Small fabrication shops keep asking us for a welding station they can bolt down and use: a six-axis arc welding robot, with a headstock-tailstock positioner that holds the part and turns it. They mostly weld brackets onto axle tubes, by hand today. I see about 200 stations a year. It's a mid-priced product, so spend where it shows in the weld or in uptime, and nowhere else. Processes and suppliers are up to you.

The robot has to carry 6 kg on a standard ISO 9409-1-80-6-M8 flange, with the load's centre up to 80 mm in front of it. I want at least 1.3 m of reach to the wrist, ±0.2 mm repeatability, and 150 degrees a second on the three big joints. Shops complain that torch cables catch on their jigs, so deal with that. The positioner takes 500 kg including the jig, with the centre up to 120 mm off the turning axis, and parts up to 850 x 700 mm. It must turn them at least 160 degrees each way, and do half a turn in 4 seconds. Put the axis 750 to 950 mm above the floor so people can load it standing.

With the arm parked, everything should stand in a bay 2.3 m square. Customers' forklifts are small, so no single lift over 750 kg. Our controller cabinet runs 220 V servos, 6 kW in all. The welding source is the usual 350 A gas-cooled MIG type, with 1.2 mm wire on 15 kg spools. Expect spatter and grinding dust all day. The cabinet and the fence are someone else's job.

## Design

**What has to be held, and where**

1. The far corner of an 850 x 700 mm part sets the reach. With the robot 930 mm behind the turning axis and 110 mm to one side, that corner is √(535² + 1280²) = 1,390 mm from J1. I choose a 150 mm shoulder offset, a 620 mm upper arm and a forearm of 640 mm with a 190 mm rise. Stretched, that is 150 + 620 + 668 = 1,438 mm to the wrist.

2. The positioner's worst case is 500 kg at 120 mm: 4,900 N x 0.12 = 590 N m. The frame and its brackets hang below the axis and add about (64 x 0.15 + 63 x 0.11) x 9.81 = 160 N m. E1 must hold about 750 N m.

**Two lifts instead of one base**

3. One common base would keep robot and positioner aligned, but the station weighs about 1,130 kg and the limit is 750. So the positioner (about 560 kg) has its own bed. The arm, riser and source share a floor plate (about 570 kg). The price is that the two must be measured in on site.

4. The axis stands at 860 mm. The riser puts the robot's foot at 510 mm and its shoulder at 960 mm, so the arm reaches over the work.

**Turning 500 kg**

5. The tailstock that the brief asks for earns its cost. A headstock alone would take 4,900 N x 0.60 m = 2,900 N m of tilt on one drum; with a tailstock, each end carries about half the load.

6. E1 is a 1.5 kW, 7.2 N m motor on a 161:1 cycloidal gearhead. At 80% efficiency that gives 930 N m; I rate it at 900.

7. The frame is 960 x 820 mm, of 6 mm S235 plates, most of them tabbed into each other so that they locate themselves for welding. With the load's centre 120 mm to one side, one side rail takes two thirds of it: 3,200 N x 880 mm / 4 = 700 N m. The two webs, 130 and 124 mm high, have a modulus of about 32,000 mm³, so the stress stays under 30 MPa.

8. The 1.17 m between the hubs grows 0.7 mm if it warms by 50 K. The tail bearing therefore slides outward in its housing. It is self-aligning, because the two pedestals are never quite in line.

9. Welding current must not pass a bearing. It leaves the work by a copper saddle and a 50 mm² cable, then by a 24 mm copper spindle in a laminate bush, to a sprung brush on the tailstock.

**Keeping the torch cable off the jig**

10. A cable outside the forearm is simple, but it is the one that catches. Mine runs through J4 and the flange, and is open to the jig only where it crosses the wrist fork.

11. This sizes J4. Its torque is only about 14 N m, which J5's size 17 strain wave unit could hold, but that has no bore. I use size 32 with a 48 mm bore. In it stand a fixed tube (46/43 mm) and the cable's liner (28/25 mm). The 7.5 mm ring between them takes the wrist motors' leads, up to 6.5 mm thick.

12. A J6 motor in line with the flange would block the same hole. Both wrist motors therefore lie across the forearm's root and drive by belts. J6 goes on through a mitre pair to a spindle with a 32 mm bore. J5 then also turns J6, which the controller must correct.

13. The mitre pair is shimmed to 0.02 mm of backlash at 30 mm radius. The wire is 63 mm off the axis, so it moves 0.04 mm there.

14. J1 has the same problem with the harness. A motor on the axis would push eight leads outside, to wrap through ±165°. The motor stands beside the axis and drives a hollow reducer through 78 and 22 teeth, which leaves a 42 mm way.

**Torque, joint by joint**

Estimated masses: upper arm 25 kg, elbow with feeder 28, forearm 11, wrist 4.

| Axis | Needed, N m | Rated, N m |
|---|---|---|
| J2, stretched | (25x0.31 + 28x0.67 + 11x1.10 + 4x1.34 + 6x1.48) x 9.81 = 520 | 580 |
| J3 | (28x0.05 + 11x0.49 + 4x0.72 + 6x0.86) x 9.81 = 146 | 200 |
| J4 | 14 | 65 |
| J5 | 6x9.81x0.196 + 4x9.81x0.07 = 14.3 | 16 |
| J6, load centred 63 mm off axis | 3.7 | 11 |

J1 carries no weight in torsion and has 440 N m rated, and 1,200 at peak, to accelerate with. The motors add up to 3 x 1.5 + 0.75 + 0.4 + 2 x 0.1 = 5.85 kW.

**Making 200 a year**

- Base, turret and upper arm: ductile iron, cored sand castings. They carry J1's and J2's stops and the dogs of all three big joints, which take the blow of a run-away.
- Elbow, forearm, covers and wrist: sand-cast A356, because every kilogram there loads J2. Die-casting tools would not pay at this volume.
- Pedestals: cast iron with 10 mm walls. Drop brackets: ductile iron.
- Castings have 1° of draft on most walls and 3 mm of stock on most machined faces. Reducer and motor pilots on one axis are bored in line.
- Bed, riser and frame: laser-cut plate and sawn tube. Their seats are faced after welding.
- J1 gears: 16MnCr5, hobbed, case-hardened and ground.
- J4 guide tube, liner, swivel lock and belt covers: PA12 printed from powder, which needs no tools.
- Torch adapter: phenolic laminate. It parts the live torch from the earthed arm; nylon washers and bushes do the same under the feeder.
- Bought: servos with brakes, reducers, bearings, belts, mitre gears, collision sensor, torch, feeder, spool holder and source.

**Leads, dust and service**

- The harness lies in a free loop in the base, so J1's twist is spread over loop and tube. The arm's power and signal leads end in a junction with keyed plugs in the elbow; the welding cable and gas hose loop past it to the feeder.
- The torch cable is fixed at both ends and bows in the fork as J5 bends. The feeder slides 5 mm each way to set that bow.
- Lip seals, O-rings and gaskets close the gears and the wiring room. The arm's encoder cell is changed from outside the connector plate.
- J1 to J3 have screwed stops in polyurethane sleeves, renewed after a run-away.

**Order of assembly**

1. Weld the riser, then the bed. Bolt the riser to the floor plate.
2. Fit E1 into the headstock and the spindle into the tailstock. Bolt both to the bed on shims, then add brackets, frame and jig.
3. Join base, J1 reducer and turret; add the J1 motor and the connector plate.
4. Add J2, the upper arm, then the elbow with J3.
5. Add the forearm with J4, its belt and covers, then guide tube, leads and liner.
6. Build the wrist on the bench and hang it in the fork on J5's reducer. Add J6's reducer with the mitre pinion, and set the gears' shims. Tension the belts and close the covers.
7. Pull in the harness. Fit the adapter, then the sensor with the torch cable, which goes in from the flange, then torch, feeder and spool. Bolt the arm to the riser.

**Check against the brief**

- 6 kg, centre 80 mm ahead: met on torque for a centre on the flange's axis, with 10% left on J2 and J5. With the centre 63 mm to one side, J6's reaction can raise J5 to 18 N m, over its 16, so J5 needs a stronger reducer before release. The masses must be weighed.
- Flange ISO 9409-1-80-6-M8: met, with six M8 on 80 mm, a 50 H7 recess, a 100 h8 rim and an 8 mm pin hole.
- Reach 1.3 m: met, 1.44 m.
- ±0.2 mm: to be tested.
- 150°/s on J1 to J3: to be tested. They are set for 175 to 185, but even at 150 J2's motor runs at 2,550 rpm against a rated 2,000. The stretched arm then asks 520 / (102 x 0.8) = 6.4 N m of it, over the 5.6 that 1.5 kW can hold for long, but only briefly: J2's whole 210° takes 210 / 150 = 1.4 s. The motor's short-time torque at that speed, and its mean load over a weld cycle with ramps, have yet to be worked out.
- Cable catching: met along the forearm, but missed at the fork and the elbow, where the torch cable's bow and the harness loops can still catch on a jig. A jacket of spatter-proof cloth round fork and wrist, which folds as J5 swings, and a guard outside the loops, both still lacking in the model that follows, must keep the jig off before its release; their room through the full travel of J5 and J3, and the jacket's drag on J5, have to be checked.
- 500 kg at 120 mm: met, 750 of 900 N m.
- Parts of 850 x 700 mm: met by the 960 x 820 mm frame.
- 160° each way: met, 180°.
- Half a turn in 4 s: met at 60°/s with ramps of 1 s, 180 / 60 + 1 = 4 s. Even 200 kg m², more than load, frame and rotor have, then asks only 210 N m on top of the 750, against a peak of 2,500.
- Axis height 750 to 950 mm: met, 860 mm.
- Bay 2.3 m square: met, about 2.04 x 2.0 m with floor cables.
- 750 kg a lift: met, about 570 kg.
- Bolting down: there are holes for eight M20 and four M16 anchors, but their pull in a shop's floor isn't worked out yet.
- 220 V, 6 kW: met, 5.85 kW.
- 350 A source, 1.2 mm wire, 15 kg spool: met.
- Spatter and dust: to be tested.
- Price: not costed.

Weak spots that stay open: J4, J5, J6 and E1 have only software limits. J6 and E1 wind up no cable, but a run-away could tear J4's leads or J5's torch cable, so those two need hard stops. The wrist leads wind half a turn each way and the torch cable flexes all day, so both need a life test; the cable's maker must first allow its 55 mm bend radius, or the fork needs room for a wider bow. The laminate adapter allows only 3 N m on its M8 screws, which therefore go in with thread lock. The thread of J1's stop opens into the connector box and is closed only by its screw and thread lock; a deeper boss with a blind thread must replace it.

design.py (build123d, millimetres) builds the pieces and their assembly, and ends with product, the parts list, where each made piece names the folder of its shop programs. Its other words: bodies: what moves as one, the first standing still; joins: how the copies of a body hold; joints: a tree, each at 0 in the pose drawn; holds_by: the pair that keeps a setting, or hand, or load; couples: gears, screws, belts and cables; cables: drawn only; order: each copy with the way it comes from, and how far; show: about six seconds of the product at work; stands: false if it is held, hung or bolted down; mounted: what a wall, door or bench holds; comes_out: pulls right out; carries: the load of its use; yearly: how many are made in a year; spec: the ratings, loads, sizes and flows of such a product; drives: what moves each axis; tools: tool points with their payload; tolerances: datums, sizes and fits that matter, by piece. Part 1 of 7:

FILE: design.py
"""Arc welding station: a six-axis hollow-wrist arm on a riser, behind a headstock-tailstock positioner."""

import functools
import math
from bisect import bisect
from collections import defaultdict, namedtuple
from itertools import accumulate

from build123d import *


YEARLY = 200
STOCK = 3  # left on cast faces that are machined
DRAFT = 1  # degrees, on cast walls from the parting
SPOT_FACE = 2  # depth of the seat for a head or a buffer on a cast face
LEAD_IN = 0.8  # chamfer at the mouth of a seat
PILOT_PLAY, HUB_PLAY = 0.04, 0.2  # come off the spigots of the arm and of the positioner
PRESS = 0.03  # of a bearing's ring in its seat
LIGHT_PRESS = 0.012  # about k6, on the journals of J1's gear and of the tail flange, so that their bearings keep their clearance
UNIT_GAP = 0.4  # between the parts of a bought unit that turn in each other
PITCH = {3: 0.5, 4: 0.7, 5: 0.8, 6: 1, 8: 1.25, 10: 1.5, 12: 1.75, 16: 2, 32: 1.5}  # ISO 261; the largest is a gland's
CLEAR = {3: 3.4, 4: 4.5, 5: 5.5, 6: 6.6, 8: 9, 10: 11, 12: 13.5, 16: 18}  # ISO 273, medium
SINK = {3: 6, 4: 8, 5: 10, 6: 11, 8: 15, 10: 18, 12: 20, 16: 26}  # counterbores for ISO 4762 heads
CLOSE_SINK = 7.5  # for an M4 head where the wall leaves no more
CLAMP_HOLE = 6.6  # takes the screws that hold a large piece on the mill
CORD, GROOVE_W, GROOVE_H = 3, 4, 2.3  # O-rings in a face
PORT, PORT_PITCH = 10, 1  # grease ports for DIN 906 plugs
Stop = namedtuple("Stop", "name screw length buffer")  # a hard stop is a cap screw in a thick sleeve; both are renewed after a run-away
BIG_STOP, SMALL_STOP = Stop("Buffer", 16, 25, 40), Stop("Small buffer", 12, 20, 32)
MASTER, NOTCH_DEPTH = 8, 4  # at an axis' zero a pin of this size enters two reamed holes, or a piece of key steel two notches
PANEL_THREAD, PANEL_HOLE, PANEL_NUT_T = 25, 25.4, 6  # M25 x 1.5 glands and sockets

ROBOT_AT = (110, 930, 510)
SHOULDER_X, SHOULDER_Z, UPPER_ARM, ELBOW_RISE, FOREARM, FLANGE_X = 150, 450, 620, 190, 640, 116
POSE = {"J1": -12, "J2": -5, "J3": 26, "J4": 0, "J5": 69, "J6": 90, "E1": -34}
RANGE = {"J1": (-165, 165), "J2": (-75, 135), "J3": (-170, 83), "J4": (-180, 180), "J5": (-130, 130), "J6": (-360, 360), "E1": (-180, 180)}
AXIS_Z = 860  # of the positioner

# Servo motors: flange, spigot, bolt circle and shaft as the frame sizes have them
Servo = namedtuple("Servo", "side body cap cap_d flange spigot spigot_h pcd screw shaft shaft_l key")
SERVO_130 = Servo(130, 166, 40, 84, 12, 110, 5, 145, 8, 22, 55, 6)
SERVO_80 = Servo(80, 138, 32, 72, 8, 70, 3, 90, 5, 19, 35, 6)
SERVO_60 = Servo(60, 115, 28, 56, 7, 50, 3, 70, 5, 14, 30, 5)
SERVO_40 = Servo(40, 85, 22, 36, 5, 30, 2.5, 46, 4, 8, 25, 3)

# Reducers, measured from the output face: the case begins at nose, its flange lies from face to seat
# Each comes with its oil seal and the O-ring on its case. The screws of a cycloidal output, which stand in groups, are spread evenly
Reducer = namedtuple("Reducer", "od body nose face seat length pcd n screw out out_pcd out_n out_screw bore")
RV_50C = Reducer(222, 182, 7, 14, 32, 71, 204, 8, 8, 156, 128, 8, 10, 54)
RV_60N = Reducer(183, 160, 6, 15, 29, 69.5, 172, 16, 6, 140, 108, 12, 10, 0)
RV_25N = Reducer(133, 113, 6, 14, 25, 62, 123, 16, 5, 96, 64, 10, 8, 0)
RV_100N = Reducer(208, 179, 10, 18, 34, 80, 194, 16, 8, 150, 116, 12, 10, 0)
WAVE_32 = Reducer(147, 118, 8, 33, 44, 57.5, 134, 12, 5, 110, 98, 12, 5, 48)
WAVE_17 = Reducer(84, 64, 4, 28, 22, 28, 74, 8, 3, 40, 24, 8, 4, 0)
WAVE_17_LONG = Reducer(84, 64, 8, 32, 26, 32, 74, 8, 3, 40, 24, 8, 4, 0)
Sleeve = namedtuple("Sleeve", "shaft end end_d pcd screw depth")  # a hollow input: it ends that far from the output face
RV_50C_INPUT, WAVE_32_INPUT = Sleeve(80, 102, 80, 67, 5, 12), Sleeve(56, -6, 77, 70, 3, 5.6)
RATIO = {"J1": 32.54, "J2": 102.17, "J3": 107.66, "J4": 50, "J5": 100, "J6": 50, "E1": 161}

# Base
FOOT, FOOT_T, FOOT_PITCH, FOOT_BOLT, LIFT_PITCH = 340, 20, 300, 16, 260
BASE_H, BASE_TOP, BASE_FLARE, BASE_REAR, BASE_WALL, BASE_ROOF = 212, 114, 22, 128, 8, 22
BASE_BOSS, BASE_BOSS_H, BASE_SEAL, HUB_SEAL = 176, 4, 96, 58
BASE_LEDGE_W, BASE_LEDGE_X, BASE_LEDGE_H = 76, 126, 34
DRAIN, DRAIN_PCD, DRAIN_Z = 6, 82, 199  # J1's old grease leaves through the carrier, a ring channel and the base's roof
PANEL_X, PANEL_Z, PANEL_W, PANEL_H, PANEL_T, PANEL_RIM = -160, 112, 180, 164, 3, 18
STOP_R, J1_DOG_W, J1_MASTER = 136, 26, (-128, -40)
TUBE_OD, TUBE_ID, TUBE_COLLAR, TUBE_RECESS, TUBE_TOP = 50, 42, 68, 5, 360
TUBE_PLAY = 0.06  # comes off the collar's thickness, so that J1's carrier seats on the base alone; the O-ring under the collar takes it up
CLAMPS, CLIPS = {"Harness clamp": 38, "Arm clamp": 30, "Elbow clamp": 24}, {"Loop clip": 38, "Arm clip": 30}  # each closes on its bundle
CLAMP_REACH, CLAMP_ANGLE, CLAMP_T, CLAMP_POST, LOOP_CLIP_AT = 47, 225, 3, 60, (42, -42)
BOARD_W, BOARD_H, BOARD_R, BOARD_T, BOARD_Z, BOARD_INSET, STANDOFF = 124, 56, 3, 1.6, 153, 5, 10
SOCKET_FLANGE, SOCKET_T, SOCKET_PITCH, SOCKET_HOLE, SOCKET_Z = (140, 45), 4, (130, 32), (108, 35), 102  # bulkhead housing of size 24 B
WELD_GLAND_AT, GAS_AT, PANEL_EARTH, SIGNAL_AT = (-50, 60), (-14, 60), (16, 48), (50, 60)
GAS_THREAD, EARTH_AT = 16, (-32, 32)
CASE_AT, CASE, CASE_EAR_T, CASE_PITCH, CASE_LID_T, CASE_LID_PITCH = (0, 155), (74, 28, 19), 3, 86, 3, 64  # the encoders' cell lies under a lid outside the connector plate
CASE_LEAD, CASE_NIPPLE, CELL_D, CELL_L = (-22, 8), 8, 14.5, 50.5  # size AA

# Turret
SKIRT, DECK_Z, DECK_D, DECK_TOP, DECK_BOSS, DECK_BOSS_Z, TURRET_LUG_Y = 226, 298, 236, 346, 126, 360, -132
GEAR_ROOM, GEAR_ROOF, GEAR_Z, GEAR_W, MODULE, WHEEL_TEETH, PINION_TEETH = 170, 329, 312, 12, 2, 78, 22
J1_MOTOR_ANGLE, J1_MOTOR_Z, MOTOR_PAD, MOTOR_SEAL = 100, 365, 140, 120
GEAR_BEARING, LIP_SEAL, LIP_SEAL_Z, DECK_BORE = (90, 115, 13), (TUBE_OD, 72, 8), 348, 58
GEAR_SEAT_TOP = GEAR_ROOF + GEAR_BEARING[2] + 2  # that bearing floats in its seat, which ends below the blind holes of J1's motor and the harness clamp
J2_OUT_Y, J2_MOTOR_Y, J2_DRUM = -62, 32, 188
J2_STOP_R, J2_STOP_ANGLES, J2_DOG_ANGLE, J2_DOG_Y, J2_DOG_W = 116, (-34, 214), 120, -36, 30
SPOOL_AT, SPOOL_Y, SPOOL_D, SPOOL_W, HOOD_D = (-170, 380), 204, 270, 100, 324
MAST_X, MAST_Y, MAST_Z, MAST_L, SPOOL_ARM_T = -280, 266, 580, 110, 10

# Upper arm: height above J2, back and front, outer and inner face, fullness
ARM_ROWS = [(-84, -84, 84, -118, -66, 5), (20, -80, 84, -142, -66, 5), (130, -44, 88, -176, -82, 4.5), (300, -14, 94, -184, -106, 4.5),
            (480, -32, 74, -178, -110, 4.5), (590, -66, 70, -158, -98, 5), (689, -69, 69, -140, -98, 5)]
ARM_WALL, ARM_ROOM, ARM_HOLES, ARM_HOLE_D = 7, (80, 560), [(32, 193), (32, 430)], 30
ARM_WEB, ARM_PILOT = 20, 3
J3_OUT_Y, J3_SEAL = -95, 43

# Elbow
J3_DRUM, J3_MOTOR_Y, NECK_Y = 140, 20, -58
GASKET_T, GASKET_FREE = 0.5, 0.6  # under the J3 motor, screwed down and as sold
BARREL, BARREL_REAR, BARREL_FRONT, J4_OUT_X = 160, 90, 178, 116
GLAND_AT, GLAND_HOLE = (112, 76), 32
J3_STOP_R, J3_STOP_ANGLES = 88, (12, 81)
LID, LID_RIM, LID_T = [(-22, 43), (43, 43), (43, -18), (76, -18), (109, 10), (151, 100), (-10, 100), (-22, 92)], 10, 3  # of the wiring room
LID_GASKET_T, LID_GASKET_FREE = 1.2, 1.5  # screwed down and as cut
J4_BEARING, J4_FLANGE, J4_FLANGE_ROOM = (60, 78, 10), 81, 84
J4_TUBE, J4_TUBE_X, J4_TUBE_PLAY, BELL_R = (46, 43), (26.5, 200), 0.5, 16.5  # stands still in J4's spinning bore; the wrist's leads enter over its bell
STAY_T, STAY_SEAT_Z, STAY_FOOT_T, STAY_SCREWS = 13, 106, 6, [(20, -44), (20, -24)]  # carries that tube on the elbow's neck
J4_MOTOR_ANGLE, J4_PLATE_T, J4_BELT_X, J4_COVER_X, J4_COVER_WALL = -34, 8, 63, 48, 3
FEEDER_PAD_X, FEEDER_PAD_Z, FEEDER_Z, SHELF_T = -32, 73, 120, 5
INSULATOR_D, INSULATOR_T, INSULATOR_NECK, INSULATOR_NECK_L, INSULATOR_HOLE = 20, 4, 9, 8, 9.6  # the live feeder stands on washers, and its screws pass the shelf in bushes
FEEDER_X, FEEDER_Y, FEEDER_TOP = (-190, 9), (-102, 46), 250

# Toothed belts: pitch, width, teeth of the belt and of the driving and driven pulley
Belt = namedtuple("Belt", "pitch width teeth driver driven")
J4_BELT, J5_BELT, J6_BELT = Belt(5, 15, 90, 30, 48), Belt(3, 9, 250, 24, 24), Belt(3, 9, 211, 24, 24)
HTD = {3: (0.38, 0.8, 1.15, 1.1), 5: (0.57, 1.17, 2.05, 1.6)}  # land and back from the pitch line, tooth depth and half width
Pulley = namedtuple("Pulley", "face flange rim hub screw screw_l")  # rim: by how much a flange is larger than the teeth
PULLEYS = {3: Pulley(10.3, 1.2, 3.9, 7.5, 4, 4), 5: Pulley(17, 1.5, 4.4, 8, 5, 6)}
BELT_SLACK, BELT_TAKE_UP = 8, 2  # a motor plate slides in so far that its belt lifts over the flanges, and out so far to tension it

# Forearm
ROOT_X, FORK_X, TIP_R, TIP_L, FORK_IN, BOSS_IN, SIDE_Y, COVER_Y = 250, 415, 48, 53, 59, 45.5, 75, 97
FOREARM_TOP = [(274, 61), (430, 56), (560, 49)]
FOREARM_BELLY = [(595, -44), (520, -33), (440, -30), (350, -42), (274, -59)]
FOREARM_WALL, ROOT_WALL, FORK_WALL, COVER_WALL, COVER_BEVEL, FORK_ROUND = 5, 10, 22, 4, 11, 6
COVER_SCREWS = {way: [top, (470, 44), (588, 38), (268, -12), (340, -32), (470, -20), (588, -32), (FOREARM + TIP_L - 6.5, 0)] for way, top in ((1, (352, 50)), (-1, (322, 51)))}
WRIST_MOTOR_Z, MOTOR_PLATE_Y, MOTOR_PLATE, MOTOR_PLATE_T, WRIST_BELT_Y = 31, 63, (44, 64), 5, 82.5
MOTOR_PLATE_PITCH, MOTOR_PLATE_DROP = 22, 32  # of its screws, under the motor
LINER, LINER_X, LINER_JOG, LINER_Z = (28, 25), 40, (205, 250), -4  # parts the torch cable from the wrist's leads in J4, and dips under the wrist's motors
LINER_HOLE, LINER_FLANGE_T, LINER_PITCH, CRADLE_L = 33, 5, 52, 20
WRIST_LEADS = {"J5 encoder": (5, -33), "J5 power": (6.5, -12), "J6 power": (6.5, 12), "J6 encoder": (5, 33)}  # diameter, and angle from below in the ring between tube and liner
TIE_W, TIE_T, REAR_TIE_Z, FRONT_TIE_X = 4.8, 1.3, 146, 260  # the leads are tied on both sides of J4

# Wrist and torch. J6's reducer sits in the forearm, so the mitre gears turn at the flange's own speed.
EAR_R, EAR_IN, EAR_OUT, WRIST_FLOOR, WRIST_D, J6_SEAT_X, J6_CAP_X = 42, 18.5, 44, 17, 116, 79, 93
MITRE_MODULE, MITRE_TEETH, MITRE_FACE, MITRE_TIP, MITRE_ROOM, MITRE_WALL = 2, 30, 7, 61.5, 64, 23
MITRE_WEB, MITRE_SEAT, MITRE_PCD, MITRE_RECESS, MITRE_EYE = 31, 38, 41, 46.8, 10
MITRE_SHIM, MITRE_BACKLASH = 0.5, 0.02  # a shim behind each gear, picked from 0.2 to 0.8 in steps of 0.01, sets the lapped pair's pattern and backlash
EAR_BEARING, J6_BEARING, J6_BEARING_X, J6_SHOULDERS = (50, 62, 6), (50, 80, 13), 64, (57, 72)
NOSE_SEAL, FLANGE_SEAL, EAR_CAP, J6_CAP_SEAL, J6_CAP_PCD = (35, 42, 4), (55, 68, 8), (32, 5), 88, 102
J6_BORE, SWIVEL_D, SWIVEL_FLATS, SWIVEL_X, SWIVEL_GRIP = 32, 27, 24, 120, 13
LOCK, LOCK_T = (31, 28), 3  # a sleeve that stands still in J6's bore, so that the torch cable bends on into the wrist
TORCH_CABLE, FERRULE_D, FERRULE_L, CABLE_PIN, CABLE_PIN_L = 18, 22, 18, 16, 22  # made up with a 16 mm power pin and an M16 x 1 stud; the sensor's two cores lie in its jacket
FLANGE_D, FLANGE_PCD, FLANGE_SCREW, FLANGE_PIN = 110, 80, 8, 8
FLANGE_RECESS, FLANGE_RIM, FLANGE_PILOT = 50, 100, 6  # ISO 9409-1-80-6-M8: recess 50 H7 and rim 100 h8, each 6 long
ADAPTER_T, ADAPTER_PLAY, SENSOR_D, SENSOR_L, SENSOR_PCD, SENSOR_SPIGOT = 22, 0.08, 76, 44, 54, 42
COLLAR_D, TORCH_L, NECK_D, NECK_RUN, NECK_R, NECK_BEND, NECK_END = 88, 112, 18, 70, 110, 32, 80

# Riser, floor plate and welding source
PLATE_X, PLATE_Y, PLATE_T = (-900, 1000), (520, 1360), 20
RISER_FOOT, RISER_PITCH, RISER_TUBE, RISER_WALL, RISER_TOP, RISER_T, GUSSET_T = 420, 360, 250, 8, 360, 20, 10
WELD_STOCK = 2  # is faced off the riser's top, the bed's seats and the frame's pads after welding
RISER_TOP_T = RISER_T - WELD_STOCK
SOURCE_AT, SOURCE_SIZE, SOURCE_GAS, SOURCE_FOOT, SOURCE_END = (775, 1095), (560, 300, 400), (-115, 90), 14, 30

# Positioner
BED_L, BED_W, BED_Z, RAIL, RAIL_WALL, BED_DECK_T, SEAT_T = 1800, 440, 60, 100, 4, 6, 18
SHIM, SHIM_T = 50, 2  # under the pedestals, changed until the two axes are in line
BED_FOOT_X, BED_FOOT, BED_FOOT_T, FLOOR_PAD, FLOOR_PAD_T = 845, (120, 150), 15, (190, 170), 20
PEDESTAL_X, PEDESTAL_L, PEDESTAL_R, BODY_X, COLUMN_W, PEDESTAL_WALL = 610, 280, 185, 105, 200, 10
PEDESTAL_FOOT, PEDESTAL_FOOT_T, PEDESTAL_BOLTS = 420, 24, [(x, y) for x in (45, 195) for y in (-180, 180)]
HEAD_DRUM, HEAD_FACE, HEAD_RIM, TAIL_DRUM, TAIL_FACE = 364, 2, 18, 312, 30
DRUM_PAD_X, DRUM_PAD_H, DRUM_PAD_T = (24, 98), 120, 2
CROWN_PAD, CROWN_PAD_W, CROWN_PAD_R = [(132, -37), (248, -37), (232, 9), (148, 9)], 100, 3  # its side, with heights from the crown
POCKET_X, POCKET_TOP, POCKET_DEPTH = (120, 262), 385, 36
END_COVER_R, END_COVER_FOOT, END_WINDOW_R, SHEET_T = 136, 45, 114, 2
SIDE_COVER_X, SIDE_COVER_W, SIDE_COVER_Z, SIDE_PAD = 180, (136, 88), (410, 610, 710), 3
E1_OUT_X, FACEPLATE_T, FACEPLATE_STOCK, HUB_X, HUB_PCD, HUB_SPIGOT = -9, 25, 1, 584, 184, 160
E1_MASTER_R, TAIL_HOUSING, TAIL_HOUSING_PCD = 160, (295, 35), 270
E1_PORTS = [(25, -71), (-25, 71)]  # grease inlet and vent in the gearhead's back, beside the motor
TAIL_BEARING, TAIL_FLANGE_T, TAIL_RELIEF = (70, 125, 31), 23, 244
TAIL_LIP, TAIL_LIP_T, TAIL_FLOAT, TAIL_BOSS = 115, 4, 1, (220, 3)  # the housing's lip keeps the bearing in while the frame is off
EARTH_D, EARTH_L, EARTH_SHANK, BUSH, BUSH_COLLAR = 60, 80, 24, 36, (78, 4)
BRACKET_W, BRACKET_X, BRACKET_T, LEDGE_X, LEDGE_T = 220, 500, 35, 385, 66
FRAME_L, FRAME_W, FRAME_TOP, FRAME_LOW, FRAME_T = 960, 820, -75, -225, 6
FRAME_END_W, FRAME_RAIL_W, FRAME_DECK, FRAME_NOTCH, FRAME_PAD_T = 80, 50, -86, 20, 18
SIDE_TABS, INNER_TABS, END_TABS, SOLE_TABS = (6, 135, 80), (5, 135, 80), (6, 130, 60), (4, 140, 60)  # count, pitch, length
LEDGE_Z = FRAME_LOW - 3  # the faced pads stand proud of the frame
WORK_AT, WORK_D, WORK_X, WORK_STUB, WORK_PLATE_Y = (-170, 58), 114, (-232, 90), 50, (-26, -18)
JIG_W, JIG_T, JIG_PLATE_T, VEE_X, POST_X, SADDLE_X, SADDLE_T = 120, 15, 20, -195, -150, 330, 10

# What follows from these
J2_AT, J4_AT, J5_AT = (SHOULDER_X, SHOULDER_Z), (0, ELBOW_RISE), (FOREARM, 0)
J1_SEAT_Z, J2_SEAT_Y, J3_SEAT_Y = BASE_H + RV_50C.seat, J2_OUT_Y + RV_60N.seat, J3_OUT_Y + RV_25N.seat
J4_SEAT_X, J5_OUT_Y, J6_OUT_Y = J4_OUT_X + WAVE_32.seat, EAR_OUT - 2, -MITRE_SEAT
J5_SEAT_Y = J5_OUT_Y + WAVE_17.seat
TUBE_COLLAR_T, SHELF_Z = TUBE_RECESS - TUBE_PLAY, FEEDER_Z - INSULATOR_T
BED_TOP = BED_Z + RAIL
PEDESTAL_Z = BED_TOP + SEAT_T + SHIM_T
HUB_AT = (0, AXIS_Z - PEDESTAL_Z)
CUT = Mode.SUBTRACT


# Sketches. Along X they lie in (y, z), along Y in (x, z), along Z in (x, y).
PLANES = {"X": Plane.YZ, "Y": Plane.XZ, "Z": Plane.XY}
WAYS = {"X": Vector(1, 0, 0), "Y": Vector(0, 1, 0), "Z": Vector(0, 0, 1)}


def polar(r, angle, at=(0, 0)):
    return at[0] + r * math.cos(math.radians(angle)), at[1] + r * math.sin(math.radians(angle))


def ring(pcd, n, at=(0, 0), start=None):
    """Even places on a bolt circle; they straddle the first axis unless start is given."""
    return [polar(pcd / 2, (180 / n if start is None else start) + 360 * k / n, at) for k in range(n)]


def corners(w, h, at=(0, 0)):
    return [(at[0] + a * w / 2, at[1] + b * h / 2) for a, b in ((-1, -1), (1, -1), (1, 1), (-1, 1))]


def row(count, pitch):
    return [(k - (count - 1) / 2) * pitch for k in range(count)]


def spot(axis, level, at=(0, 0)):
    return PLANES[axis].from_local_coords(tuple(at)) + WAYS[axis] * level


def facing(axis, sign, level, at=(0, 0)):
    """The place whose z looks along that axis, or against it."""
    return Plane(spot(axis, level, at), PLANES[axis].x_dir, WAYS[axis] * sign).location


def outline(points, r=0):
    """A polygon with rounded corners; a third number gives a corner its own radius."""
    runs = []
    for before, here, after in zip(points[-1:] + points[:-1], points, points[1:] + points[:1]):
        p, radius = Vector(*here[:2]), here[2] if len(here) > 2 else r
        a, b = (Vector(*before[:2]) - p).normalized(), (Vector(*after[:2]) - p).normalized()
        half = math.radians(a.get_angle(b)) / 2
        runs.append((p + a * (radius / math.tan(half)), p + (a + b).normalized() * (radius / math.sin(half) - radius), p + b * (radius / math.tan(half))))
    edges = []
    for run, following in zip(runs, runs[1:] + runs[:1]):
        edges += [Edge.make_three_point_arc(*run)] if (run[0] - run[2]).length > 1e-6 else []
        edges += [Edge.make_line(run[2], following[0])] if (run[2] - following[0]).length > 1e-6 else []
    return upward(Face(Wire(edges)))


def moved_in(points, by):
    """The corners of an anticlockwise polygon whose sides have moved inward."""
    normals = [Vector(a[1] - b[1], b[0] - a[0]).normalized() for a, b in zip(points, points[1:] + points[:1])]
    return [tuple(Vector(p) + (m + n) * (by / (1 + m.dot(n))))[:2] for p, m, n in zip(points, normals[-1:] + normals[:-1], normals)]


def upward(face):
    return face if face.normal_at().Z > 0 else -face


def rect(w, h, r=0, at=(0, 0)):
    return outline(corners(w, h, at), r)


def span(u0, u1, v0, v1, r=0):
    return rect(abs(u1 - u0), abs(v1 - v0), r, ((u0 + u1) / 2, (v0 + v1) / 2))


def disc(d, at=(0, 0)):
    return Face(Wire.make_circle(d / 2, Plane(origin=at)))


def hull(r1, at1, r2, at2):
    """Two circles and the tangents between them."""
    way = math.degrees(math.atan2(at2[1] - at1[1], at2[0] - at1[0]))
    side = math.degrees(math.acos((r1 - r2) / math.dist(at1, at2)))
    a, b, c, d = polar(r1, way + side, at1), polar(r1, way - side, at1), polar(r2, way - side, at2), polar(r2, way + side, at2)
    return upward(Face(Wire([Edge.make_three_point_arc(a, polar(r1, way + 180, at1), b), Edge.make_line(b, c), Edge.make_three_point_arc(c, polar(r2, way, at2), d), Edge.make_line(d, a)])))


def arch(r, foot, centre, corner=0):
    return outline([(-r, foot, corner), (r, foot, corner), (r, centre + r, r - 0.01), (-r, centre + r, r - 0.01)])


def hexagon(across_flats, at=(0, 0)):
    return outline(ring(across_flats / math.cos(math.pi / 6), 6, at))


def laid_at(axis, level, sketch):
    return Pos(WAYS[axis] * level) * (PLANES[axis] * sketch)


# Features. Each adds to the part that is being built, or cuts it; those that a machine makes are listed in FEATURES.
Feature = namedtuple("Feature", "kind axis start end size at more")
FEATURES = []


def pad(axis, sketch, start, end, mode=Mode.ADD):
    extrude(laid_at(axis, start, sketch), amount=abs(end - start), dir=WAYS[axis] * math.copysign(1, end - start), mode=mode)


def drafted(axis, sketch, parting, *ends, draft=DRAFT):
    """A body that narrows from the parting to each end, so that it leaves the sand."""
    face = laid_at(axis, parting, sketch).face()
    halves = [Solid.extrude_taper(face if face.normal_at().dot(WAYS[axis]) * (end - parting) > 0 else -face, WAYS[axis] * (end - parting), draft) for end in ends]
    return halves[0].fuse(*halves[1:]) if halves[1:] else halves[0]


def drawn(axis, sketch, parting, *ends, mode=Mode.ADD):
    add(drafted(axis, sketch, parting, *ends), mode=mode)


def lean(depth):
    """By how much a wall of that depth leans."""
    return round(depth * math.tan(math.radians(DRAFT)), 1)


def rods(axis, d, start, end, places=((0, 0),), mode=Mode.ADD):
    add([Solid.make_cylinder(d / 2, abs(end - start), Plane(spot(axis, min(start, end), at), PLANES[axis].x_dir, WAYS[axis])) for at in places], mode=mode)


def blend(axis, sections, mode=Mode.ADD, ruled=True):
    loft([laid_at(axis, level, sketch) for level, sketch in sections], ruled=ruled, mode=mode)


def spun(axis, profile, at=(0, 0), mode=Mode.ADD):
    """A revolve of (diameter, level) or (diameter, level, corner radius)."""
    plane = Plane(spot(axis, 0, at), PLANES[axis].x_dir, PLANES[axis].x_dir.cross(WAYS[axis]))
    revolve(plane * outline([(p[0] / 2, *p[1:]) for p in profile]), Axis(plane.origin, WAYS[axis]), mode=mode)


def bell_mouth(d, r, level, sign):
    """The start of a bore's profile, where its mouth in a face that looks that way is rounded."""
    return [(0, level + sign), (d + 2 * r + 1, level + sign), (d + 2 * r + 1, level), (d, level, r)]


def turned(profile):
    """A piece for the lathe, about Z: up its outside, then down its bore."""
    FEATURES.append(Feature("turned", "Z", min(p[1] for p in profile), max(p[1] for p in profile), profile, None, {}))
    spun("Z", profile)


def sawn(section, length):
    FEATURES.append(Feature("sawn", "Z", 0, length, section, None, {}))
    if section["type"] == "tube":
        pad("Z", disc(section["d"]) - disc(section["d"] - 2 * section["wall"]), 0, length)
    else:
        w, h, wall, r = (section[key] for key in ("w", "h", "wall", "r"))
        pad("Z", rect(w, h, r) - rect(w - 2 * wall, h - 2 * wall, r - wall), 0, length)


def plate(sketch, t):
    FEATURES.append(Feature("plate", "Z", 0, t, sketch, None, {}))
    pad("Z", sketch, 0, t)


def angle_plate(foot, leg, t, radius, width):
    """Sheet with one square bend along y: the foot lies on z = 0 at x < 0, and the leg, drawn in (z, y), stands with its back on x = 0."""
    FEATURES.append(Feature("angle", "Z", 0, t, foot, None, dict(leg=leg, radius=radius, width=width)))
    outer = radius + t
    pad("Z", foot & span(-2000, -outer, -1000, 1000), 0, t)
    pad("Y", (disc(2 * outer, (-outer, outer)) - disc(2 * radius, (-outer, outer))) & span(-outer, 0, 0, outer), *width)
    extrude(Plane((0, 0, 0), (0, 0, 1), (-1, 0, 0)) * (leg & span(outer, 2000, -1000, 1000)), amount=t, dir=(-1, 0, 0))


def bore(axis, d, start, end, at=(0, 0), rough=0, fit=False, island=0):
    """A round cut from start down to end, where a hole of rough is already; a seat that fits has a lead-in, an island stays."""
    FEATURES.append(Feature("bore", axis, start, end, d, at, dict(rough=rough, fit=fit, island=island)))
    pad(axis, disc(d, at) - disc(island, at) if island else disc(d, at), start, end, CUT)
    if fit and not island and abs(start - end) > LEAD_IN:
        lead_in(axis, d, start, math.copysign(1, start - end), at)


def lead_in(axis, d, level, sign, at=(0, 0)):
    """Chamfers the mouth of a seat that looks that way."""
    FEATURES.append(Feature("lead-in", axis, level, level - sign * LEAD_IN, d, at, {}))
    spun(axis, [(0, level), (d + 2 * LEAD_IN, level), (d, level - sign * LEAD_IN), (0, level - sign * LEAD_IN)], at, CUT)


def face_off(axis, d, level, sign, at=(0, 0), rough=0):
    """Takes the stock off a round face that looks that way."""
    FEATURES.append(Feature("face", axis, level + sign * STOCK, level, d, at, dict(rough=rough)))
    pad(axis, disc(d, at), level + sign * STOCK, level, CUT)


def skim(axis, area, level, sign, stock=STOCK):
    """Takes the stock off a face that nothing stands above."""
    FEATURES.append(Feature("skim", axis, level + sign * stock, level, area, None, {}))
    pad(axis, area, level + sign * stock, level, CUT)


def pocket(axis, area, start, end, cutter):
    FEATURES.append(Feature("pocket", axis, start, end, area, None, dict(cutter=cutter)))
    pad(axis, area, start, end, CUT)


def seal_groove(axis, d, level, sign, at=(0, 0)):
    FEATURES.append(Feature("groove", axis, level, level - sign * GROOVE_H, d, at, {}))
    pad(axis, disc(d + GROOVE_W, at) - disc(d - GROOVE_W, at), level, level - sign * GROOVE_H, CUT)


def drilled(axis, d, start, end, places, flat=False, ream=False):
    FEATURES.append(Feature("ream" if ream else "sink" if flat else "drill", axis, start, end, d, places, {}))
    rods(axis, d, start, end, places, CUT)


def tapped(axis, m, start, end, places, through=False, pitch=None):
    """Threads from start to end; in a blind hole the tap drill runs on under them."""
    FEATURES.append(Feature("tap", axis, start, end, m, places, dict(through=through, pitch=pitch or PITCH[m])))
    rods(axis, m, start, end, places, CUT)
    if not through:
        rods(axis, round(m - PITCH[m], 1), end, end + math.copysign(2 * PITCH[m], end - start), places, CUT)


def grease_port(axis, start, end, *places):
    tapped(axis, PORT, start + math.copysign(1, start - end), end, places, through=True, pitch=PORT_PITCH)


def stop_thread(stop, axis, seat, sign, places):
    tapped(axis, stop.screw, seat, seat - sign * (stop.length + 3), places)


def notch(axis, start, end, rim):
    """A mastering notch in a round edge; rim is where that crosses the sketch's second axis."""
    pocket(axis, span(-MASTER / 2, MASTER / 2, rim - math.copysign(NOTCH_DEPTH, rim), rim + math.copysign(6, rim), 3), start, end, 5)


def section(x, y0, y1, z0, z1, n):
    """The outline of a sculpted link across X; n is its fullness: 2 an ellipse, 6 nearly square."""
    y, z, edges = (y0 + y1) / 2, (z0 + z1) / 2, []
    for high in (z1 - z, z0 - z):
        turns = [k * math.pi / 400 for k in range(401)]
        rise = [abs(math.sin(t)) ** (2 / n) if 0 < k < 400 else 0 for k, t in enumerate(turns)]
        fine = [Vector(x, y + (y1 - y) * math.copysign(abs(math.cos(t)) ** (2 / n), math.cos(t)), z + high * r) for t, r in zip(turns, rise)]
        run = [0, *accumulate((b - a).length for a, b in zip(fine, fine[1:]))]
        spots = [(bisect(run, s := run[-1] * k / 12) - 1, s) for k in range(1, 12)]
        points = [fine[0], *(fine[i] + (fine[i + 1] - fine[i]) * ((s - run[i]) / (run[i + 1] - run[i])) for i, s in spots), fine[-1]]
        ways = [Vector(0, 0, way * high).normalized() * (run[-1] / 12) for way in (1, -1)]
        edges.append(Edge.make_spline(points, ways, parameters=list(range(13)), scale=False))
    return Wire(edges)


def barrel_end(end, depth):
    """Rows that close a link round a joint's axis, which lies along z."""
    x, y0, y1, z0, z1, n = end
    y, z, rows = (y0 + y1) / 2, (z0 + z1) / 2, []
    for f in (0.12, 0.2, 0.3, 0.4, 0.5, 0.6, 0.7, 0.8, 0.87, 0.93, 0.97, 0.99, 1):
        fz = 1 - (1 - f) ** 4 * 1.3
        rows.append((x + depth * (1 - math.sqrt(1 - f * f)), y + (y0 - y) * f, y + (y1 - y) * f, z + (z0 - z) * fz, z + (z1 - z) * fz, n))
    return rows


def even(rows, count):
    """Rows at even steps, on curves that pass through the given ones and never overshoot them."""
    steps = [math.hypot(b[0] - a[0], max(abs(v - u) for u, v in zip(a[1:5], b[1:5]))) for a, b in zip(rows, rows[1:])]
    rates = [[(v - u) / h for u, v in zip(a, b)] for a, b, h in zip(rows, rows[1:], steps)]
    slopes = [rates[0], *([2 * p * q / (p + q) if p * q > 0 else 0 for p, q in zip(a, b)] for a, b in zip(rates, rates[1:])), rates[-1]]
    out = []
    for i in range(count):
        s, k = i * sum(steps) / (count - 1), 0
        while k < len(steps) - 1 and s > steps[k]:
            s, k = s - steps[k], k + 1
        t, h = s / steps[k], steps[k]
        out.append([(1 + 2 * t) * (1 - t) ** 2 * a + t * (1 - t) ** 2 * h * p + t * t * (3 - 2 * t) * b + t * t * (t - 1) * h * q for a, b, p, q in zip(rows[k], rows[k + 1], slopes[k], slopes[k + 1])])
    return out


def belt_centres(belt):
    """The distance between the pulleys that the belt's length gives."""
    rest, step = belt.pitch * (belt.teeth - (belt.driver + belt.driven) / 2), belt.pitch * (belt.driven - belt.driver) / (2 * math.pi)
    return (rest + math.sqrt(rest * rest - 8 * step * step)) / 4


J1_MOTOR_AT = polar(MODULE * (WHEEL_TEETH + PINION_TEETH) / 2, J1_MOTOR_ANGLE)
J4_MOTOR_AT = polar(belt_centres(J4_BELT), J4_MOTOR_ANGLE, J4_AT)
J5_MOTOR_AT, J6_MOTOR_AT = ((FOREARM - math.sqrt(belt_centres(belt) ** 2 - WRIST_MOTOR_Z ** 2), WRIST_MOTOR_Z) for belt in (J5_BELT, J6_BELT))


def case_holes(unit, at=(0, 0)):
    return ring(unit.pcd, unit.n, at)


def output_holes(unit, at=(0, 0)):
    return ring(unit.out_pcd, unit.out_n, at)


def motor_holes(servo, at=(0, 0)):
    return ring(servo.pcd, 4, at)


# The arm's castings. Each is a drafted outer body with its stock, less the room that the cores keep, and is then machined.
def cast(outer, room):
    add(outer)
    add(room, mode=CUT)


def base_plan(flare):
    half, rear = BASE_TOP + flare, BASE_REAR + flare * 0.6
    return outline([(half, -half / 2, 60), (half, half / 2, 60), (half / 2, half, 60), (-rear, half, 40), (-rear, -half, 40), (half / 2, -half, 60)])


FOOT_HOLES, LIFT_HOLES = corners(FOOT_PITCH, FOOT_PITCH), corners(LIFT_PITCH, FOOT_PITCH)
FOOT_PINS = [(0, -FOOT_PITCH / 2 - 4), (0, FOOT_PITCH / 2 + 4)]
PANEL_SCREWS = corners(PANEL_W - PANEL_RIM, PANEL_H - PANEL_RIM, (0, PANEL_Z))
PANEL_WINDOW_H = PANEL_H - PANEL_RIM - 4
J1_STOP, DRAIN_Y = (-STOP_R, 0), BASE_TOP + 1.5
BASE_SEATS = [(BIG_STOP.buffer + 4, J1_STOP), (24, J1_MASTER)]


@functools.cache
def base_outer():
    top = BASE_H + BASE_BOSS_H + STOCK
    with BuildPart() as body:
        drawn("Z", rect(FOOT, FOOT, 20), -STOCK, FOOT_T)
        blend("Z", [(FOOT_T, base_plan(BASE_FLARE + 5)), (FOOT_T + 6, base_plan(BASE_FLARE)), (BASE_H - 7, base_plan(1)), (BASE_H, base_plan(-5))])
        drawn("Z", disc(BASE_BOSS), BASE_H - 1, top)
        drawn("Z", span(PANEL_X - 2 * STOCK, 10 - BASE_REAR, -PANEL_W / 2 - 5, PANEL_W / 2 + 5, 6), FOOT_T - 1, PANEL_Z + PANEL_H / 2 + 4)  # connector box
        blend("Z", [(z, span(BASE_TOP - 12, x, -half, half, 4)) for z, x, half in
                    ((BASE_H - BASE_LEDGE_H, BASE_TOP + 2, BASE_LEDGE_W / 2 - 6), (BASE_H - 10, BASE_LEDGE_X, BASE_LEDGE_W / 2), (BASE_H, BASE_LEDGE_X - 1, BASE_LEDGE_W / 2 - 1))])  # ledge on the front
        drawn("Z", span(-12, 12, BASE_TOP - 14, BASE_TOP + 0.8, 3), DRAIN_Z, BASE_H - 1)  # wall over the drain's plug
        for d, at in BASE_SEATS:  # for the J1 stop and the mastering pin
            drawn("Z", disc(d, at), BASE_H - 20, top)
    return body.part


@functools.cache
def base_room():
    with BuildPart() as room:
        blend("Z", [(-STOCK, base_plan(BASE_FLARE - BASE_WALL + 0.5)), (FOOT_T, base_plan(BASE_FLARE - BASE_WALL)), (BASE_H - BASE_ROOF - 8, base_plan(3 - BASE_WALL)), (BASE_H - BASE_ROOF, base_plan(-5 - BASE_WALL))])
        rods("Z", TUBE_ID + 2, BASE_H - BASE_ROOF - 1, BASE_H + BASE_BOSS_H + STOCK)
        pad("X", rect(PANEL_W - 2 * PANEL_RIM, PANEL_WINDOW_H, 6, (0, PANEL_Z)), PANEL_X - 2 * STOCK, -100)
    return room.part


def make_base():
    top, roof = BASE_H + BASE_BOSS_H, BASE_H - BASE_ROOF
    with BuildPart() as base:
        cast(base_outer(), base_room())
        skim("Z", rect(FOOT, FOOT), 0, -1)
        face_off("Z", BASE_BOSS + 4, top, 1, rough=TUBE_ID)
        bore("Z", RV_50C.out, top, BASE_H, rough=TUBE_ID, fit=True)  # pilot of the J1 reducer
        bore("Z", TUBE_COLLAR + 0.2, BASE_H, BASE_H - TUBE_RECESS, rough=TUBE_ID)
        seal_groove("Z", BASE_SEAL, BASE_H, 1)
        seal_groove("Z", HUB_SEAL, BASE_H - TUBE_RECESS, 1)
        seal_groove("Z", DRAIN_PCD, BASE_H, 1)  # the drain's ring channel
        drilled("Z", DRAIN, BASE_H, DRAIN_Z + 1, [(0, DRAIN_PCD / 2)])
        drilled("Y", PORT - PORT_PITCH, DRAIN_Y + 1, DRAIN_PCD / 2 - 4, [(0, DRAIN_Z)])
        grease_port("Y", DRAIN_Y, DRAIN_Y - 10, (0, DRAIN_Z))
        drilled("Z", CLEAR[RV_50C.out_screw], BASE_H, roof, output_holes(RV_50C))
        drilled("Z", SINK[RV_50C.out_screw], roof, roof + SPOT_FACE, output_holes(RV_50C), flat=True)
        drilled("Z", CLEAR[FOOT_BOLT], 0, FOOT_T, FOOT_HOLES)
        drilled("Z", SINK[FOOT_BOLT], FOOT_T, FOOT_T - SPOT_FACE, FOOT_HOLES, flat=True)
        tapped("Z", 10, FOOT_T, 0, LIFT_HOLES, through=True)  # for lifting eyes
        drilled("Z", 12, 0, FOOT_T, FOOT_PINS, ream=True)
        for d, at in BASE_SEATS:
            face_off("Z", d + 2, top, 1, at)
        tapped("Z", BIG_STOP.screw, top, PANEL_Z + PANEL_WINDOW_H / 2, [J1_STOP], through=True)  # into the connector box; the stop's screw and its thread lock shut it
        drilled("Z", MASTER, top, top - 14, [J1_MASTER], ream=True)
        tapped("Z", 6, roof, roof + 12, [LOOP_CLIP_AT])
        tapped("Z", 5, roof, roof + 10, [EARTH_AT])  # its face is left bare
        pocket("X", rect(PANEL_W + 16, PANEL_H + 12, 12, (0, PANEL_Z)), PANEL_X - 2 * STOCK, PANEL_X, 20)
        tapped("X", 5, PANEL_X, PANEL_X + 10, PANEL_SCREWS)
    return base.part


PAD_SIDE_Y = round(J1_MOTOR_AT[1] + MOTOR_PAD / 2)
SPOOL_ARM_SCREWS = [(J1_MOTOR_AT[0] + x, J1_MOTOR_Z - 13) for x in (-34, 34)]
J1_PORTS, J2_PORT, J2_PORT_Z = [polar(73, 190), polar(73, 300)], (SHOULDER_X, J2_MOTOR_Y - 12), SHOULDER_Z + J2_DRUM / 2
J2_STOPS, J2_MASTER = [polar(J2_STOP_R, angle, J2_AT) for angle in J2_STOP_ANGLES], polar(J2_STOP_R, J2_DOG_ANGLE, J2_AT)
J1_EAR_Z = (J1_SEAT_Z + 2, J1_SEAT_Z + 20)


def drawn_span(x0, x1, y0, y1, r):
    """A rounded rectangle whose sides lean in from y = 0."""
    def side(x, way):
        return [(x - way * lean(abs(y0)), y0, r), *([(x, 0, 0)] if y0 < 0 < y1 else []), (x - way * lean(abs(y1)), y1, r)]

    return outline(side(x1, 1) + side(x0, -1)[::-1])


@functools.cache
def turret_outer():
    (x, y), seat, low = J1_MOTOR_AT, J2_SEAT_Y - STOCK, BASE_H + BASE_BOSS_H + 2
    with BuildPart() as body:
        blend("Z", [(z, drawn_span(x - half - 2, x + half + 2, y - half, y + half, r))
                    for z, half, r in ((DECK_Z - 2, 37, 34), (J1_MOTOR_Z - 34, 48, 30), (J1_MOTOR_Z - 24, MOTOR_PAD / 2, 16), (J1_MOTOR_Z + STOCK, MOTOR_PAD / 2, 16))])
        drawn("Y", span(-SKIRT, SKIRT, DECK_Z - 2, SHOULDER_Z), 0, SKIRT, mode=Mode.INTERSECT)
        spun("Z", [(0, J1_SEAT_Z - STOCK), (SKIRT, J1_SEAT_Z - STOCK), (SKIRT, DECK_Z - 4, 3), (DECK_D, DECK_Z, 3), (DECK_D, DECK_Z + 24, 12), (GEAR_ROOM + 6, DECK_TOP, 20),
                   (DECK_BOSS + 2, DECK_TOP, 3), (DECK_BOSS, DECK_BOSS_Z, 3), (0, DECK_BOSS_Z)])
        blend("Z", [(DECK_Z + 2, drawn_span(50, 161, -58, 74, 14)), (DECK_Z + 16, drawn_span(50, 173, -56, 74, 14)), (SHOULDER_Z - 98, drawn_span(76, 188, J2_SEAT_Y + 1, 46, 12)),
                    (SHOULDER_Z - 56, drawn_span(104, 205, J2_SEAT_Y + 2, J2_MOTOR_Y - 2, 10))])  # web under the shoulder
        spun("Y", [(0, seat), (J2_DRUM, seat), (J2_DRUM + 2 * lean(-seat), 0), (J2_DRUM, 14, 8), (MOTOR_PAD - 6, J2_MOTOR_Y - 6), (0, J2_MOTOR_Y - 6)], J2_AT)
        drawn("Y", span(SHOULDER_X - 11, SHOULDER_X + 11, J2_PORT_Z - 40, J2_PORT_Z + 0.3, 3), 0, J2_MOTOR_Y - 2)
        for angle, r in (*((angle, BIG_STOP.buffer / 2) for angle in J2_STOP_ANGLES), (J2_DOG_ANGLE, 11)):  # ears for the buffers and for the mastering pin
            drawn("Y", hull(r + 8, polar(J2_DRUM / 2 - 10, angle, J2_AT), r, polar(J2_STOP_R, angle, J2_AT)), 0, seat)
        drawn("Y", rect(MOTOR_PAD, MOTOR_PAD, 18, J2_AT), 0, J2_MOTOR_Y + STOCK)
        drawn("Y", span(SKIRT / 2 + 3, STOP_R + 16, low, J1_EAR_Z[1], 2), 0, -J1_DOG_W / 2, J1_DOG_W / 2)  # J1 stop dog and its root
        drawn("Y", outline([(100, J1_EAR_Z[0]), (STOP_R + 17, J1_EAR_Z[0], 3), (STOP_R + 17, J1_EAR_Z[1] + 6, 12), (100, DECK_Z - 4)]), 0, -24, 24)
        drawn("Y", span(J1_MASTER[0] - 12, -94, *J1_EAR_Z, 3), 0, J1_MASTER[1] - 12)  # ear for the mastering pin
        blend("Y", [(-60, span(-42, 47, DECK_Z + 1, DECK_TOP - 5, 8)), (-95, span(-40, 45, DECK_Z + 2, DECK_TOP - 6, 8)), (TURRET_LUG_Y, span(-16, 22, DECK_Z + 16, DECK_TOP - 10, 6))])  # lug on the right
    return body.part


@functools.cache
def turret_room():
    seat = GEAR_BEARING[1] - 2 * STOCK
    with BuildPart() as room:
        spun("Z", [(0, J1_SEAT_Z - STOCK), (RV_50C.body - 2 * STOCK, J1_SEAT_Z - STOCK), (RV_50C.body - 2 * STOCK, GEAR_Z - 24), (GEAR_ROOM, GEAR_Z - 20), (DECK_D - 30, DECK_Z + 4, 6), (DECK_D - 30, DECK_Z + 22, 6), (GEAR_ROOM, GEAR_ROOF, 4),
                   (seat, GEAR_ROOF), (seat, GEAR_SEAT_TOP - STOCK), (TUBE_OD + 4, GEAR_SEAT_TOP - STOCK), (TUBE_OD + 4, DECK_TOP + 30), (0, DECK_TOP + 30)])
        spun("Z", [(0, GEAR_Z - 7), (58, GEAR_Z - 7, 4), (60, GEAR_ROOF + 14), (SERVO_130.spigot - 2 * STOCK, J1_MOTOR_Z - 8), (SERVO_130.spigot - 2 * STOCK, J1_MOTOR_Z + STOCK), (0, J1_MOTOR_Z + STOCK)], J1_MOTOR_AT)
        spun("Y", [(0, J2_SEAT_Y - STOCK), (RV_60N.body - 2 * STOCK, J2_SEAT_Y - STOCK), (RV_60N.body - 2 * STOCK, 5), (SERVO_130.spigot - 2 * STOCK, 5), (SERVO_130.spigot - 2 * STOCK, J2_MOTOR_Y + STOCK), (0, J2_MOTOR_Y + STOCK)], J2_AT)
        blend("Z", [(DECK_Z + 1, span(121, 150, -44, 60, 8)), (DECK_Z + 22, span(116, 163, -41, 58, 10)), (DECK_TOP - 6, span(103, 171, -29, 44, 10)), (SHOULDER_Z - 102, span(101, 174, -24, 38, 10)), (SHOULDER_Z - 94, span(108, 170, -18, 30, 8))])  # the web is hollow
    return room.part

def make_turret():
    with BuildPart() as turret:
        cast(turret_outer(), turret_room())
        face_off("Z", SKIRT + 2, J1_SEAT_Z, -1, rough=RV_50C.body - 2 * STOCK)
        bore("Z", RV_50C.body, J1_SEAT_Z, BASE_H + RV_50C.length + 1, rough=RV_50C.body - 2 * STOCK, fit=True)
        bore("Z", GEAR_BEARING[1], GEAR_ROOF, GEAR_SEAT_TOP, rough=TUBE_OD + 4, fit=True)  # the centre gear's second bearing, in line with the reducer
        bore("Z", LIP_SEAL[1], GEAR_SEAT_TOP, LIP_SEAL_Z + LIP_SEAL[2], rough=TUBE_OD + 4, fit=True)
        bore("Z", DECK_BORE, LIP_SEAL_Z + LIP_SEAL[2], DECK_BOSS_Z + 1, rough=TUBE_OD + 4, fit=True)  # bored with these seats; the motor's pilot is measured from it
        tapped("Z", RV_50C.screw, J1_SEAT_Z, J1_SEAT_Z + 20, case_holes(RV_50C))
        drilled("Z", MASTER, *J1_EAR_Z, [J1_MASTER], ream=True)
        skim("Z", rect(MOTOR_PAD + 4, MOTOR_PAD, at=J1_MOTOR_AT), J1_MOTOR_Z, 1)
        bore("Z", SERVO_130.spigot, J1_MOTOR_Z, J1_MOTOR_Z - 6, J1_MOTOR_AT, rough=SERVO_130.spigot - 2 * STOCK, fit=True)
        seal_groove("Z", MOTOR_SEAL, J1_MOTOR_Z, 1, J1_MOTOR_AT)
        tapped("Z", SERVO_130.screw, J1_MOTOR_Z, J1_MOTOR_Z - 15, motor_holes(SERVO_130, J1_MOTOR_AT))
        grease_port("Z", DECK_TOP, GEAR_ROOF, *J1_PORTS)
        tapped("Z", 6, DECK_BOSS_Z, DECK_BOSS_Z - 8.5, [polar(CLAMP_REACH, CLAMP_ANGLE)])
        face_off("Y", J2_DRUM + 2, J2_SEAT_Y, -1, J2_AT, rough=RV_60N.body - 2 * STOCK)
        bore("Y", RV_60N.body, J2_SEAT_Y, J2_OUT_Y + RV_60N.length + 1, J2_AT, rough=SERVO_130.spigot - 2 * STOCK, fit=True)
        bore("Y", SERVO_130.spigot, J2_OUT_Y + RV_60N.length + 1, J2_MOTOR_Y + STOCK + 1, J2_AT, rough=SERVO_130.spigot - 2 * STOCK, fit=True)  # the motor's pilot, in line with the reducer's
        tapped("Y", RV_60N.screw, J2_SEAT_Y, J2_SEAT_Y + 16, case_holes(RV_60N, J2_AT))
        pocket("Y", rect(MOTOR_PAD + 2, MOTOR_PAD + 2, 12, J2_AT), J2_MOTOR_Y + 3 * STOCK, J2_MOTOR_Y, 20)
        lead_in("Y", SERVO_130.spigot, J2_MOTOR_Y, 1, J2_AT)
        seal_groove("Y", MOTOR_SEAL, J2_MOTOR_Y, 1, J2_AT)
        tapped("Y", SERVO_130.screw, J2_MOTOR_Y, J2_MOTOR_Y - 15, motor_holes(SERVO_130, J2_AT))
        grease_port("Z", J2_PORT_Z, SHOULDER_Z + SERVO_130.spigot / 2 - 1, J2_PORT)
        skim("Y", span(J1_MOTOR_AT[0] - MOTOR_PAD / 2, J1_MOTOR_AT[0] + MOTOR_PAD / 2, J1_MOTOR_Z - 30, J1_MOTOR_Z), PAD_SIDE_Y - 2, 1)
        tapped("Y", 8, PAD_SIDE_Y - 2, PAD_SIDE_Y - 14, SPOOL_ARM_SCREWS)
        for angle in (*J2_STOP_ANGLES, J2_DOG_ANGLE):
            for d, r in ((BIG_STOP.buffer + 6, J2_STOP_R), (BIG_STOP.buffer + 18, J2_DRUM / 2 + 4)):
                face_off("Y", d, J2_SEAT_Y, -1, polar(r, angle, J2_AT))
        tapped("Y", BIG_STOP.screw, J2_SEAT_Y, 0, J2_STOPS, through=True)
        drilled("Y", MASTER, J2_SEAT_Y, 0, [J2_MASTER], ream=True)
    return turret.part


ARM_PLANE = Plane((0, 0, 0), (0, 0, 1), (0, 1, 0))
J3_AT = (0, UPPER_ARM)
ARM_HUBS = [(RV_60N, (0, 0), J2_OUT_Y, HUB_SEAL), (RV_25N, J3_AT, J3_OUT_Y, J3_SEAL)]
HUB_RIM = 26  # round the pilot of a reducer's output
ARM_POSTS = [(J2_OUT_Y - ARM_WEB, (-17, 30)), (J3_OUT_Y - ARM_WEB, (0, UPPER_ARM - 16))]  # carry the harness clamps
J2_DOG, J3_DOG = polar(J2_STOP_R, J2_DOG_ANGLE), polar(J3_STOP_R, -90, J3_AT)
J2_DOG_ROOT, J3_DOG_Y = hull(24, polar(66, J2_DOG_ANGLE), 18, polar(8, J2_DOG_ANGLE, J2_DOG)), NECK_Y - 3
ARM_EARTH, ARM_LUG_AT = (0, UPPER_ARM + 15), (-140, 520)


def arm_rows(count):
    first, last = ARM_ROWS[0], ARM_ROWS[-1]
    return even(barrel_end(first, -first[0]) + ARM_ROWS[1:-1] + barrel_end(last, UPPER_ARM - last[0])[::-1], count)


@functools.cache
def upper_arm_outer():
    with BuildPart() as body:
        add(Solid.make_loft([ARM_PLANE * section(*r) for r in arm_rows(40)]))
        for unit, at, y, _ in ARM_HUBS:
            drawn("Y", disc(unit.out + HUB_RIM + 1, at), y - 26, y + ARM_PILOT + STOCK)
        drawn("Y", hull(J2_DOG_W / 2 + 1, polar(-6, J2_DOG_ANGLE, J2_DOG), J2_DOG_W / 2 + 1, polar(8, J2_DOG_ANGLE, J2_DOG)), -96, J2_DOG_Y)  # J2 stop dog
        drawn("Y", J2_DOG_ROOT, -100, J2_OUT_Y - 2)
        drawn("Y", hull(12, polar(3, 90, J3_DOG), 12, polar(8, -90, J3_DOG)), -120, J3_DOG_Y)  # J3 stop dog
        blend("X", [(x, rect(side, side + 8, 4, ARM_LUG_AT)) for x, side in ((58, 26), (77, 20))])  # lug for a cable tie
    return body.part


@functools.cache
def upper_arm_room():
    rows = [(z, x0 + ARM_WALL + 1, x1 - ARM_WALL - 1, y0 + ARM_WALL, y1 - ARM_WALL, n) for z, x0, x1, y0, y1, n in arm_rows(40) if ARM_ROOM[0] < z < ARM_ROOM[1]]
    with BuildPart() as room:
        add(Solid.make_loft([ARM_PLANE * section(*r) for r in rows]))
        pad("Y", J2_DOG_ROOT, -100, J2_OUT_Y, CUT)  # the wall is thick behind each dog
        rods("Y", 60, J3_OUT_Y - ARM_WEB - 3, J3_OUT_Y, [J3_DOG], CUT)
        for (unit, at, y, _), toward in zip(ARM_HUBS, ((18, 80), (10, UPPER_ARM - 74))):  # screw wells, which open into the cable way
            wide = unit.out_pcd / 2 + 14
            blend("Y", [(y - ARM_WEB, disc(2 * wide, at)), (-205, disc(2 * wide + 8, at))])
            blend("Y", [(y - ARM_WEB - 6, hull(24, at, 24, toward)), (-205, hull(28, at, 28, toward))])
        rods("Y", ARM_HOLE_D, -140, -70, ARM_HOLES)
    return room.part


def make_upper_arm():
    with BuildPart() as arm:
        cast(upper_arm_outer(), upper_arm_room())
        for unit, at, y, seal in ARM_HUBS:
            face_off("Y", unit.out + HUB_RIM + 2, y + ARM_PILOT, 1, at)
            bore("Y", unit.out, y + ARM_PILOT, y, at, fit=True)  # pilot of the reducer's output
            seal_groove("Y", seal, y, 1, at)
            drilled("Y", CLEAR[unit.out_screw], y, y - ARM_WEB, output_holes(unit, at))
            drilled("Y", SINK[unit.out_screw], y - ARM_WEB, y - ARM_WEB + SPOT_FACE, output_holes(unit, at), flat=True)
            grease_port("Y", y - ARM_WEB, y, at)
        for y, at in ARM_POSTS:
            drilled("Y", 14, y, y + SPOT_FACE, [at], flat=True)
            tapped("Y", 6, y + SPOT_FACE, y + SPOT_FACE + 12, [at])
        tapped("Y", 5, J3_OUT_Y - ARM_WEB, J3_OUT_Y - ARM_WEB + 10, [ARM_EARTH])  # its face is left bare
        tapped("X", 5, 77, 69, [ARM_LUG_AT])
        for y, at in ((J2_DOG_Y, J2_DOG), (J3_DOG_Y, J3_DOG)):
            drilled("Y", MASTER, y, y - 14, [at], ream=True)
    return arm.part


J3_STOPS = [polar(J3_STOP_R, angle) for angle in J3_STOP_ANGLES]
J4_PLATE_SCREWS = [polar(66, J4_MOTOR_ANGLE + angle, J4_AT) for angle in (-140, -78, 78, 140)]
ELBOW_EARTH, ELBOW_POST, J3_PORT, J3_MASTER = (100, 44), (60, 88), (-14, 0), polar(J3_STOP_R, -90)
SHELF_SCREWS = [(y, FEEDER_PAD_Z) for y in (-42, 4)]
LID_RING = [(-17, 48), (48, 48), (48, -13), (74, -13), (105, 13), (124, 54), (143, 95), (92, 95), (40, 95), (-12, 92)]
J4_RECESS = WAVE_32.od + 3


def lid_outline(inset=0):
    return outline(moved_in(LID, inset), 3)


def neck_side(inset):
    return outline([(-20, -20), (60 - inset, -34 + inset), (112 - inset, 10, 30), (166 - inset, 122, 10), (150 - inset, 160), (BARREL_REAR + 8 + inset, 160), (BARREL_REAR + 8 + inset, 108 - inset, 6), (6, 108 - inset, 20),
                    (FEEDER_PAD_X + inset, 94 - inset, 10), (FEEDER_PAD_X + inset, 20)])


@functools.cache
def elbow_outer():
    seat = J3_SEAT_Y - STOCK
    with BuildPart() as body:
        spun("Y", [(0, seat), (J3_DRUM, seat), (J3_DRUM + 2 * lean(-seat), 0), (114, J3_MOTOR_Y - 2), (112, J3_MOTOR_Y + STOCK), (0, J3_MOTOR_Y + STOCK)])
        blend("Y", [(NECK_Y, neck_side(5)), (NECK_Y + 5, neck_side(0)), (0, neck_side(-lean(-NECK_Y))), (J3_MOTOR_Y - 9, neck_side(-0.6)), (J3_MOTOR_Y - 4, neck_side(5))])
        spun("X", [(0, BARREL_REAR - STOCK), (BARREL - 12, BARREL_REAR - STOCK), (BARREL + 2, BARREL_REAR + 14, 20), (BARREL, BARREL_FRONT + STOCK), (0, BARREL_FRONT + STOCK)], J4_AT)
        drawn("Y", rect(52, 34, 4, (138, ELBOW_RISE)), 0, -BARREL / 2 - 2, BARREL / 2 + 2)  # a pad on each side of the barrel
        drawn("Y", lid_outline(-1), 0, J3_MOTOR_Y + STOCK)  # seat of the lid
        drawn("Y", span(FEEDER_PAD_X - 2 * STOCK, -10, FEEDER_PAD_Z - 18, FEEDER_PAD_Z + 15, 3), 0, -54, 15)  # pad of the feeder shelf
        drawn("Y", hull(16, (0, 8 - J3_DRUM / 2), 11, J3_MASTER), 0, NECK_Y)  # ear for the mastering pin
    return body.part
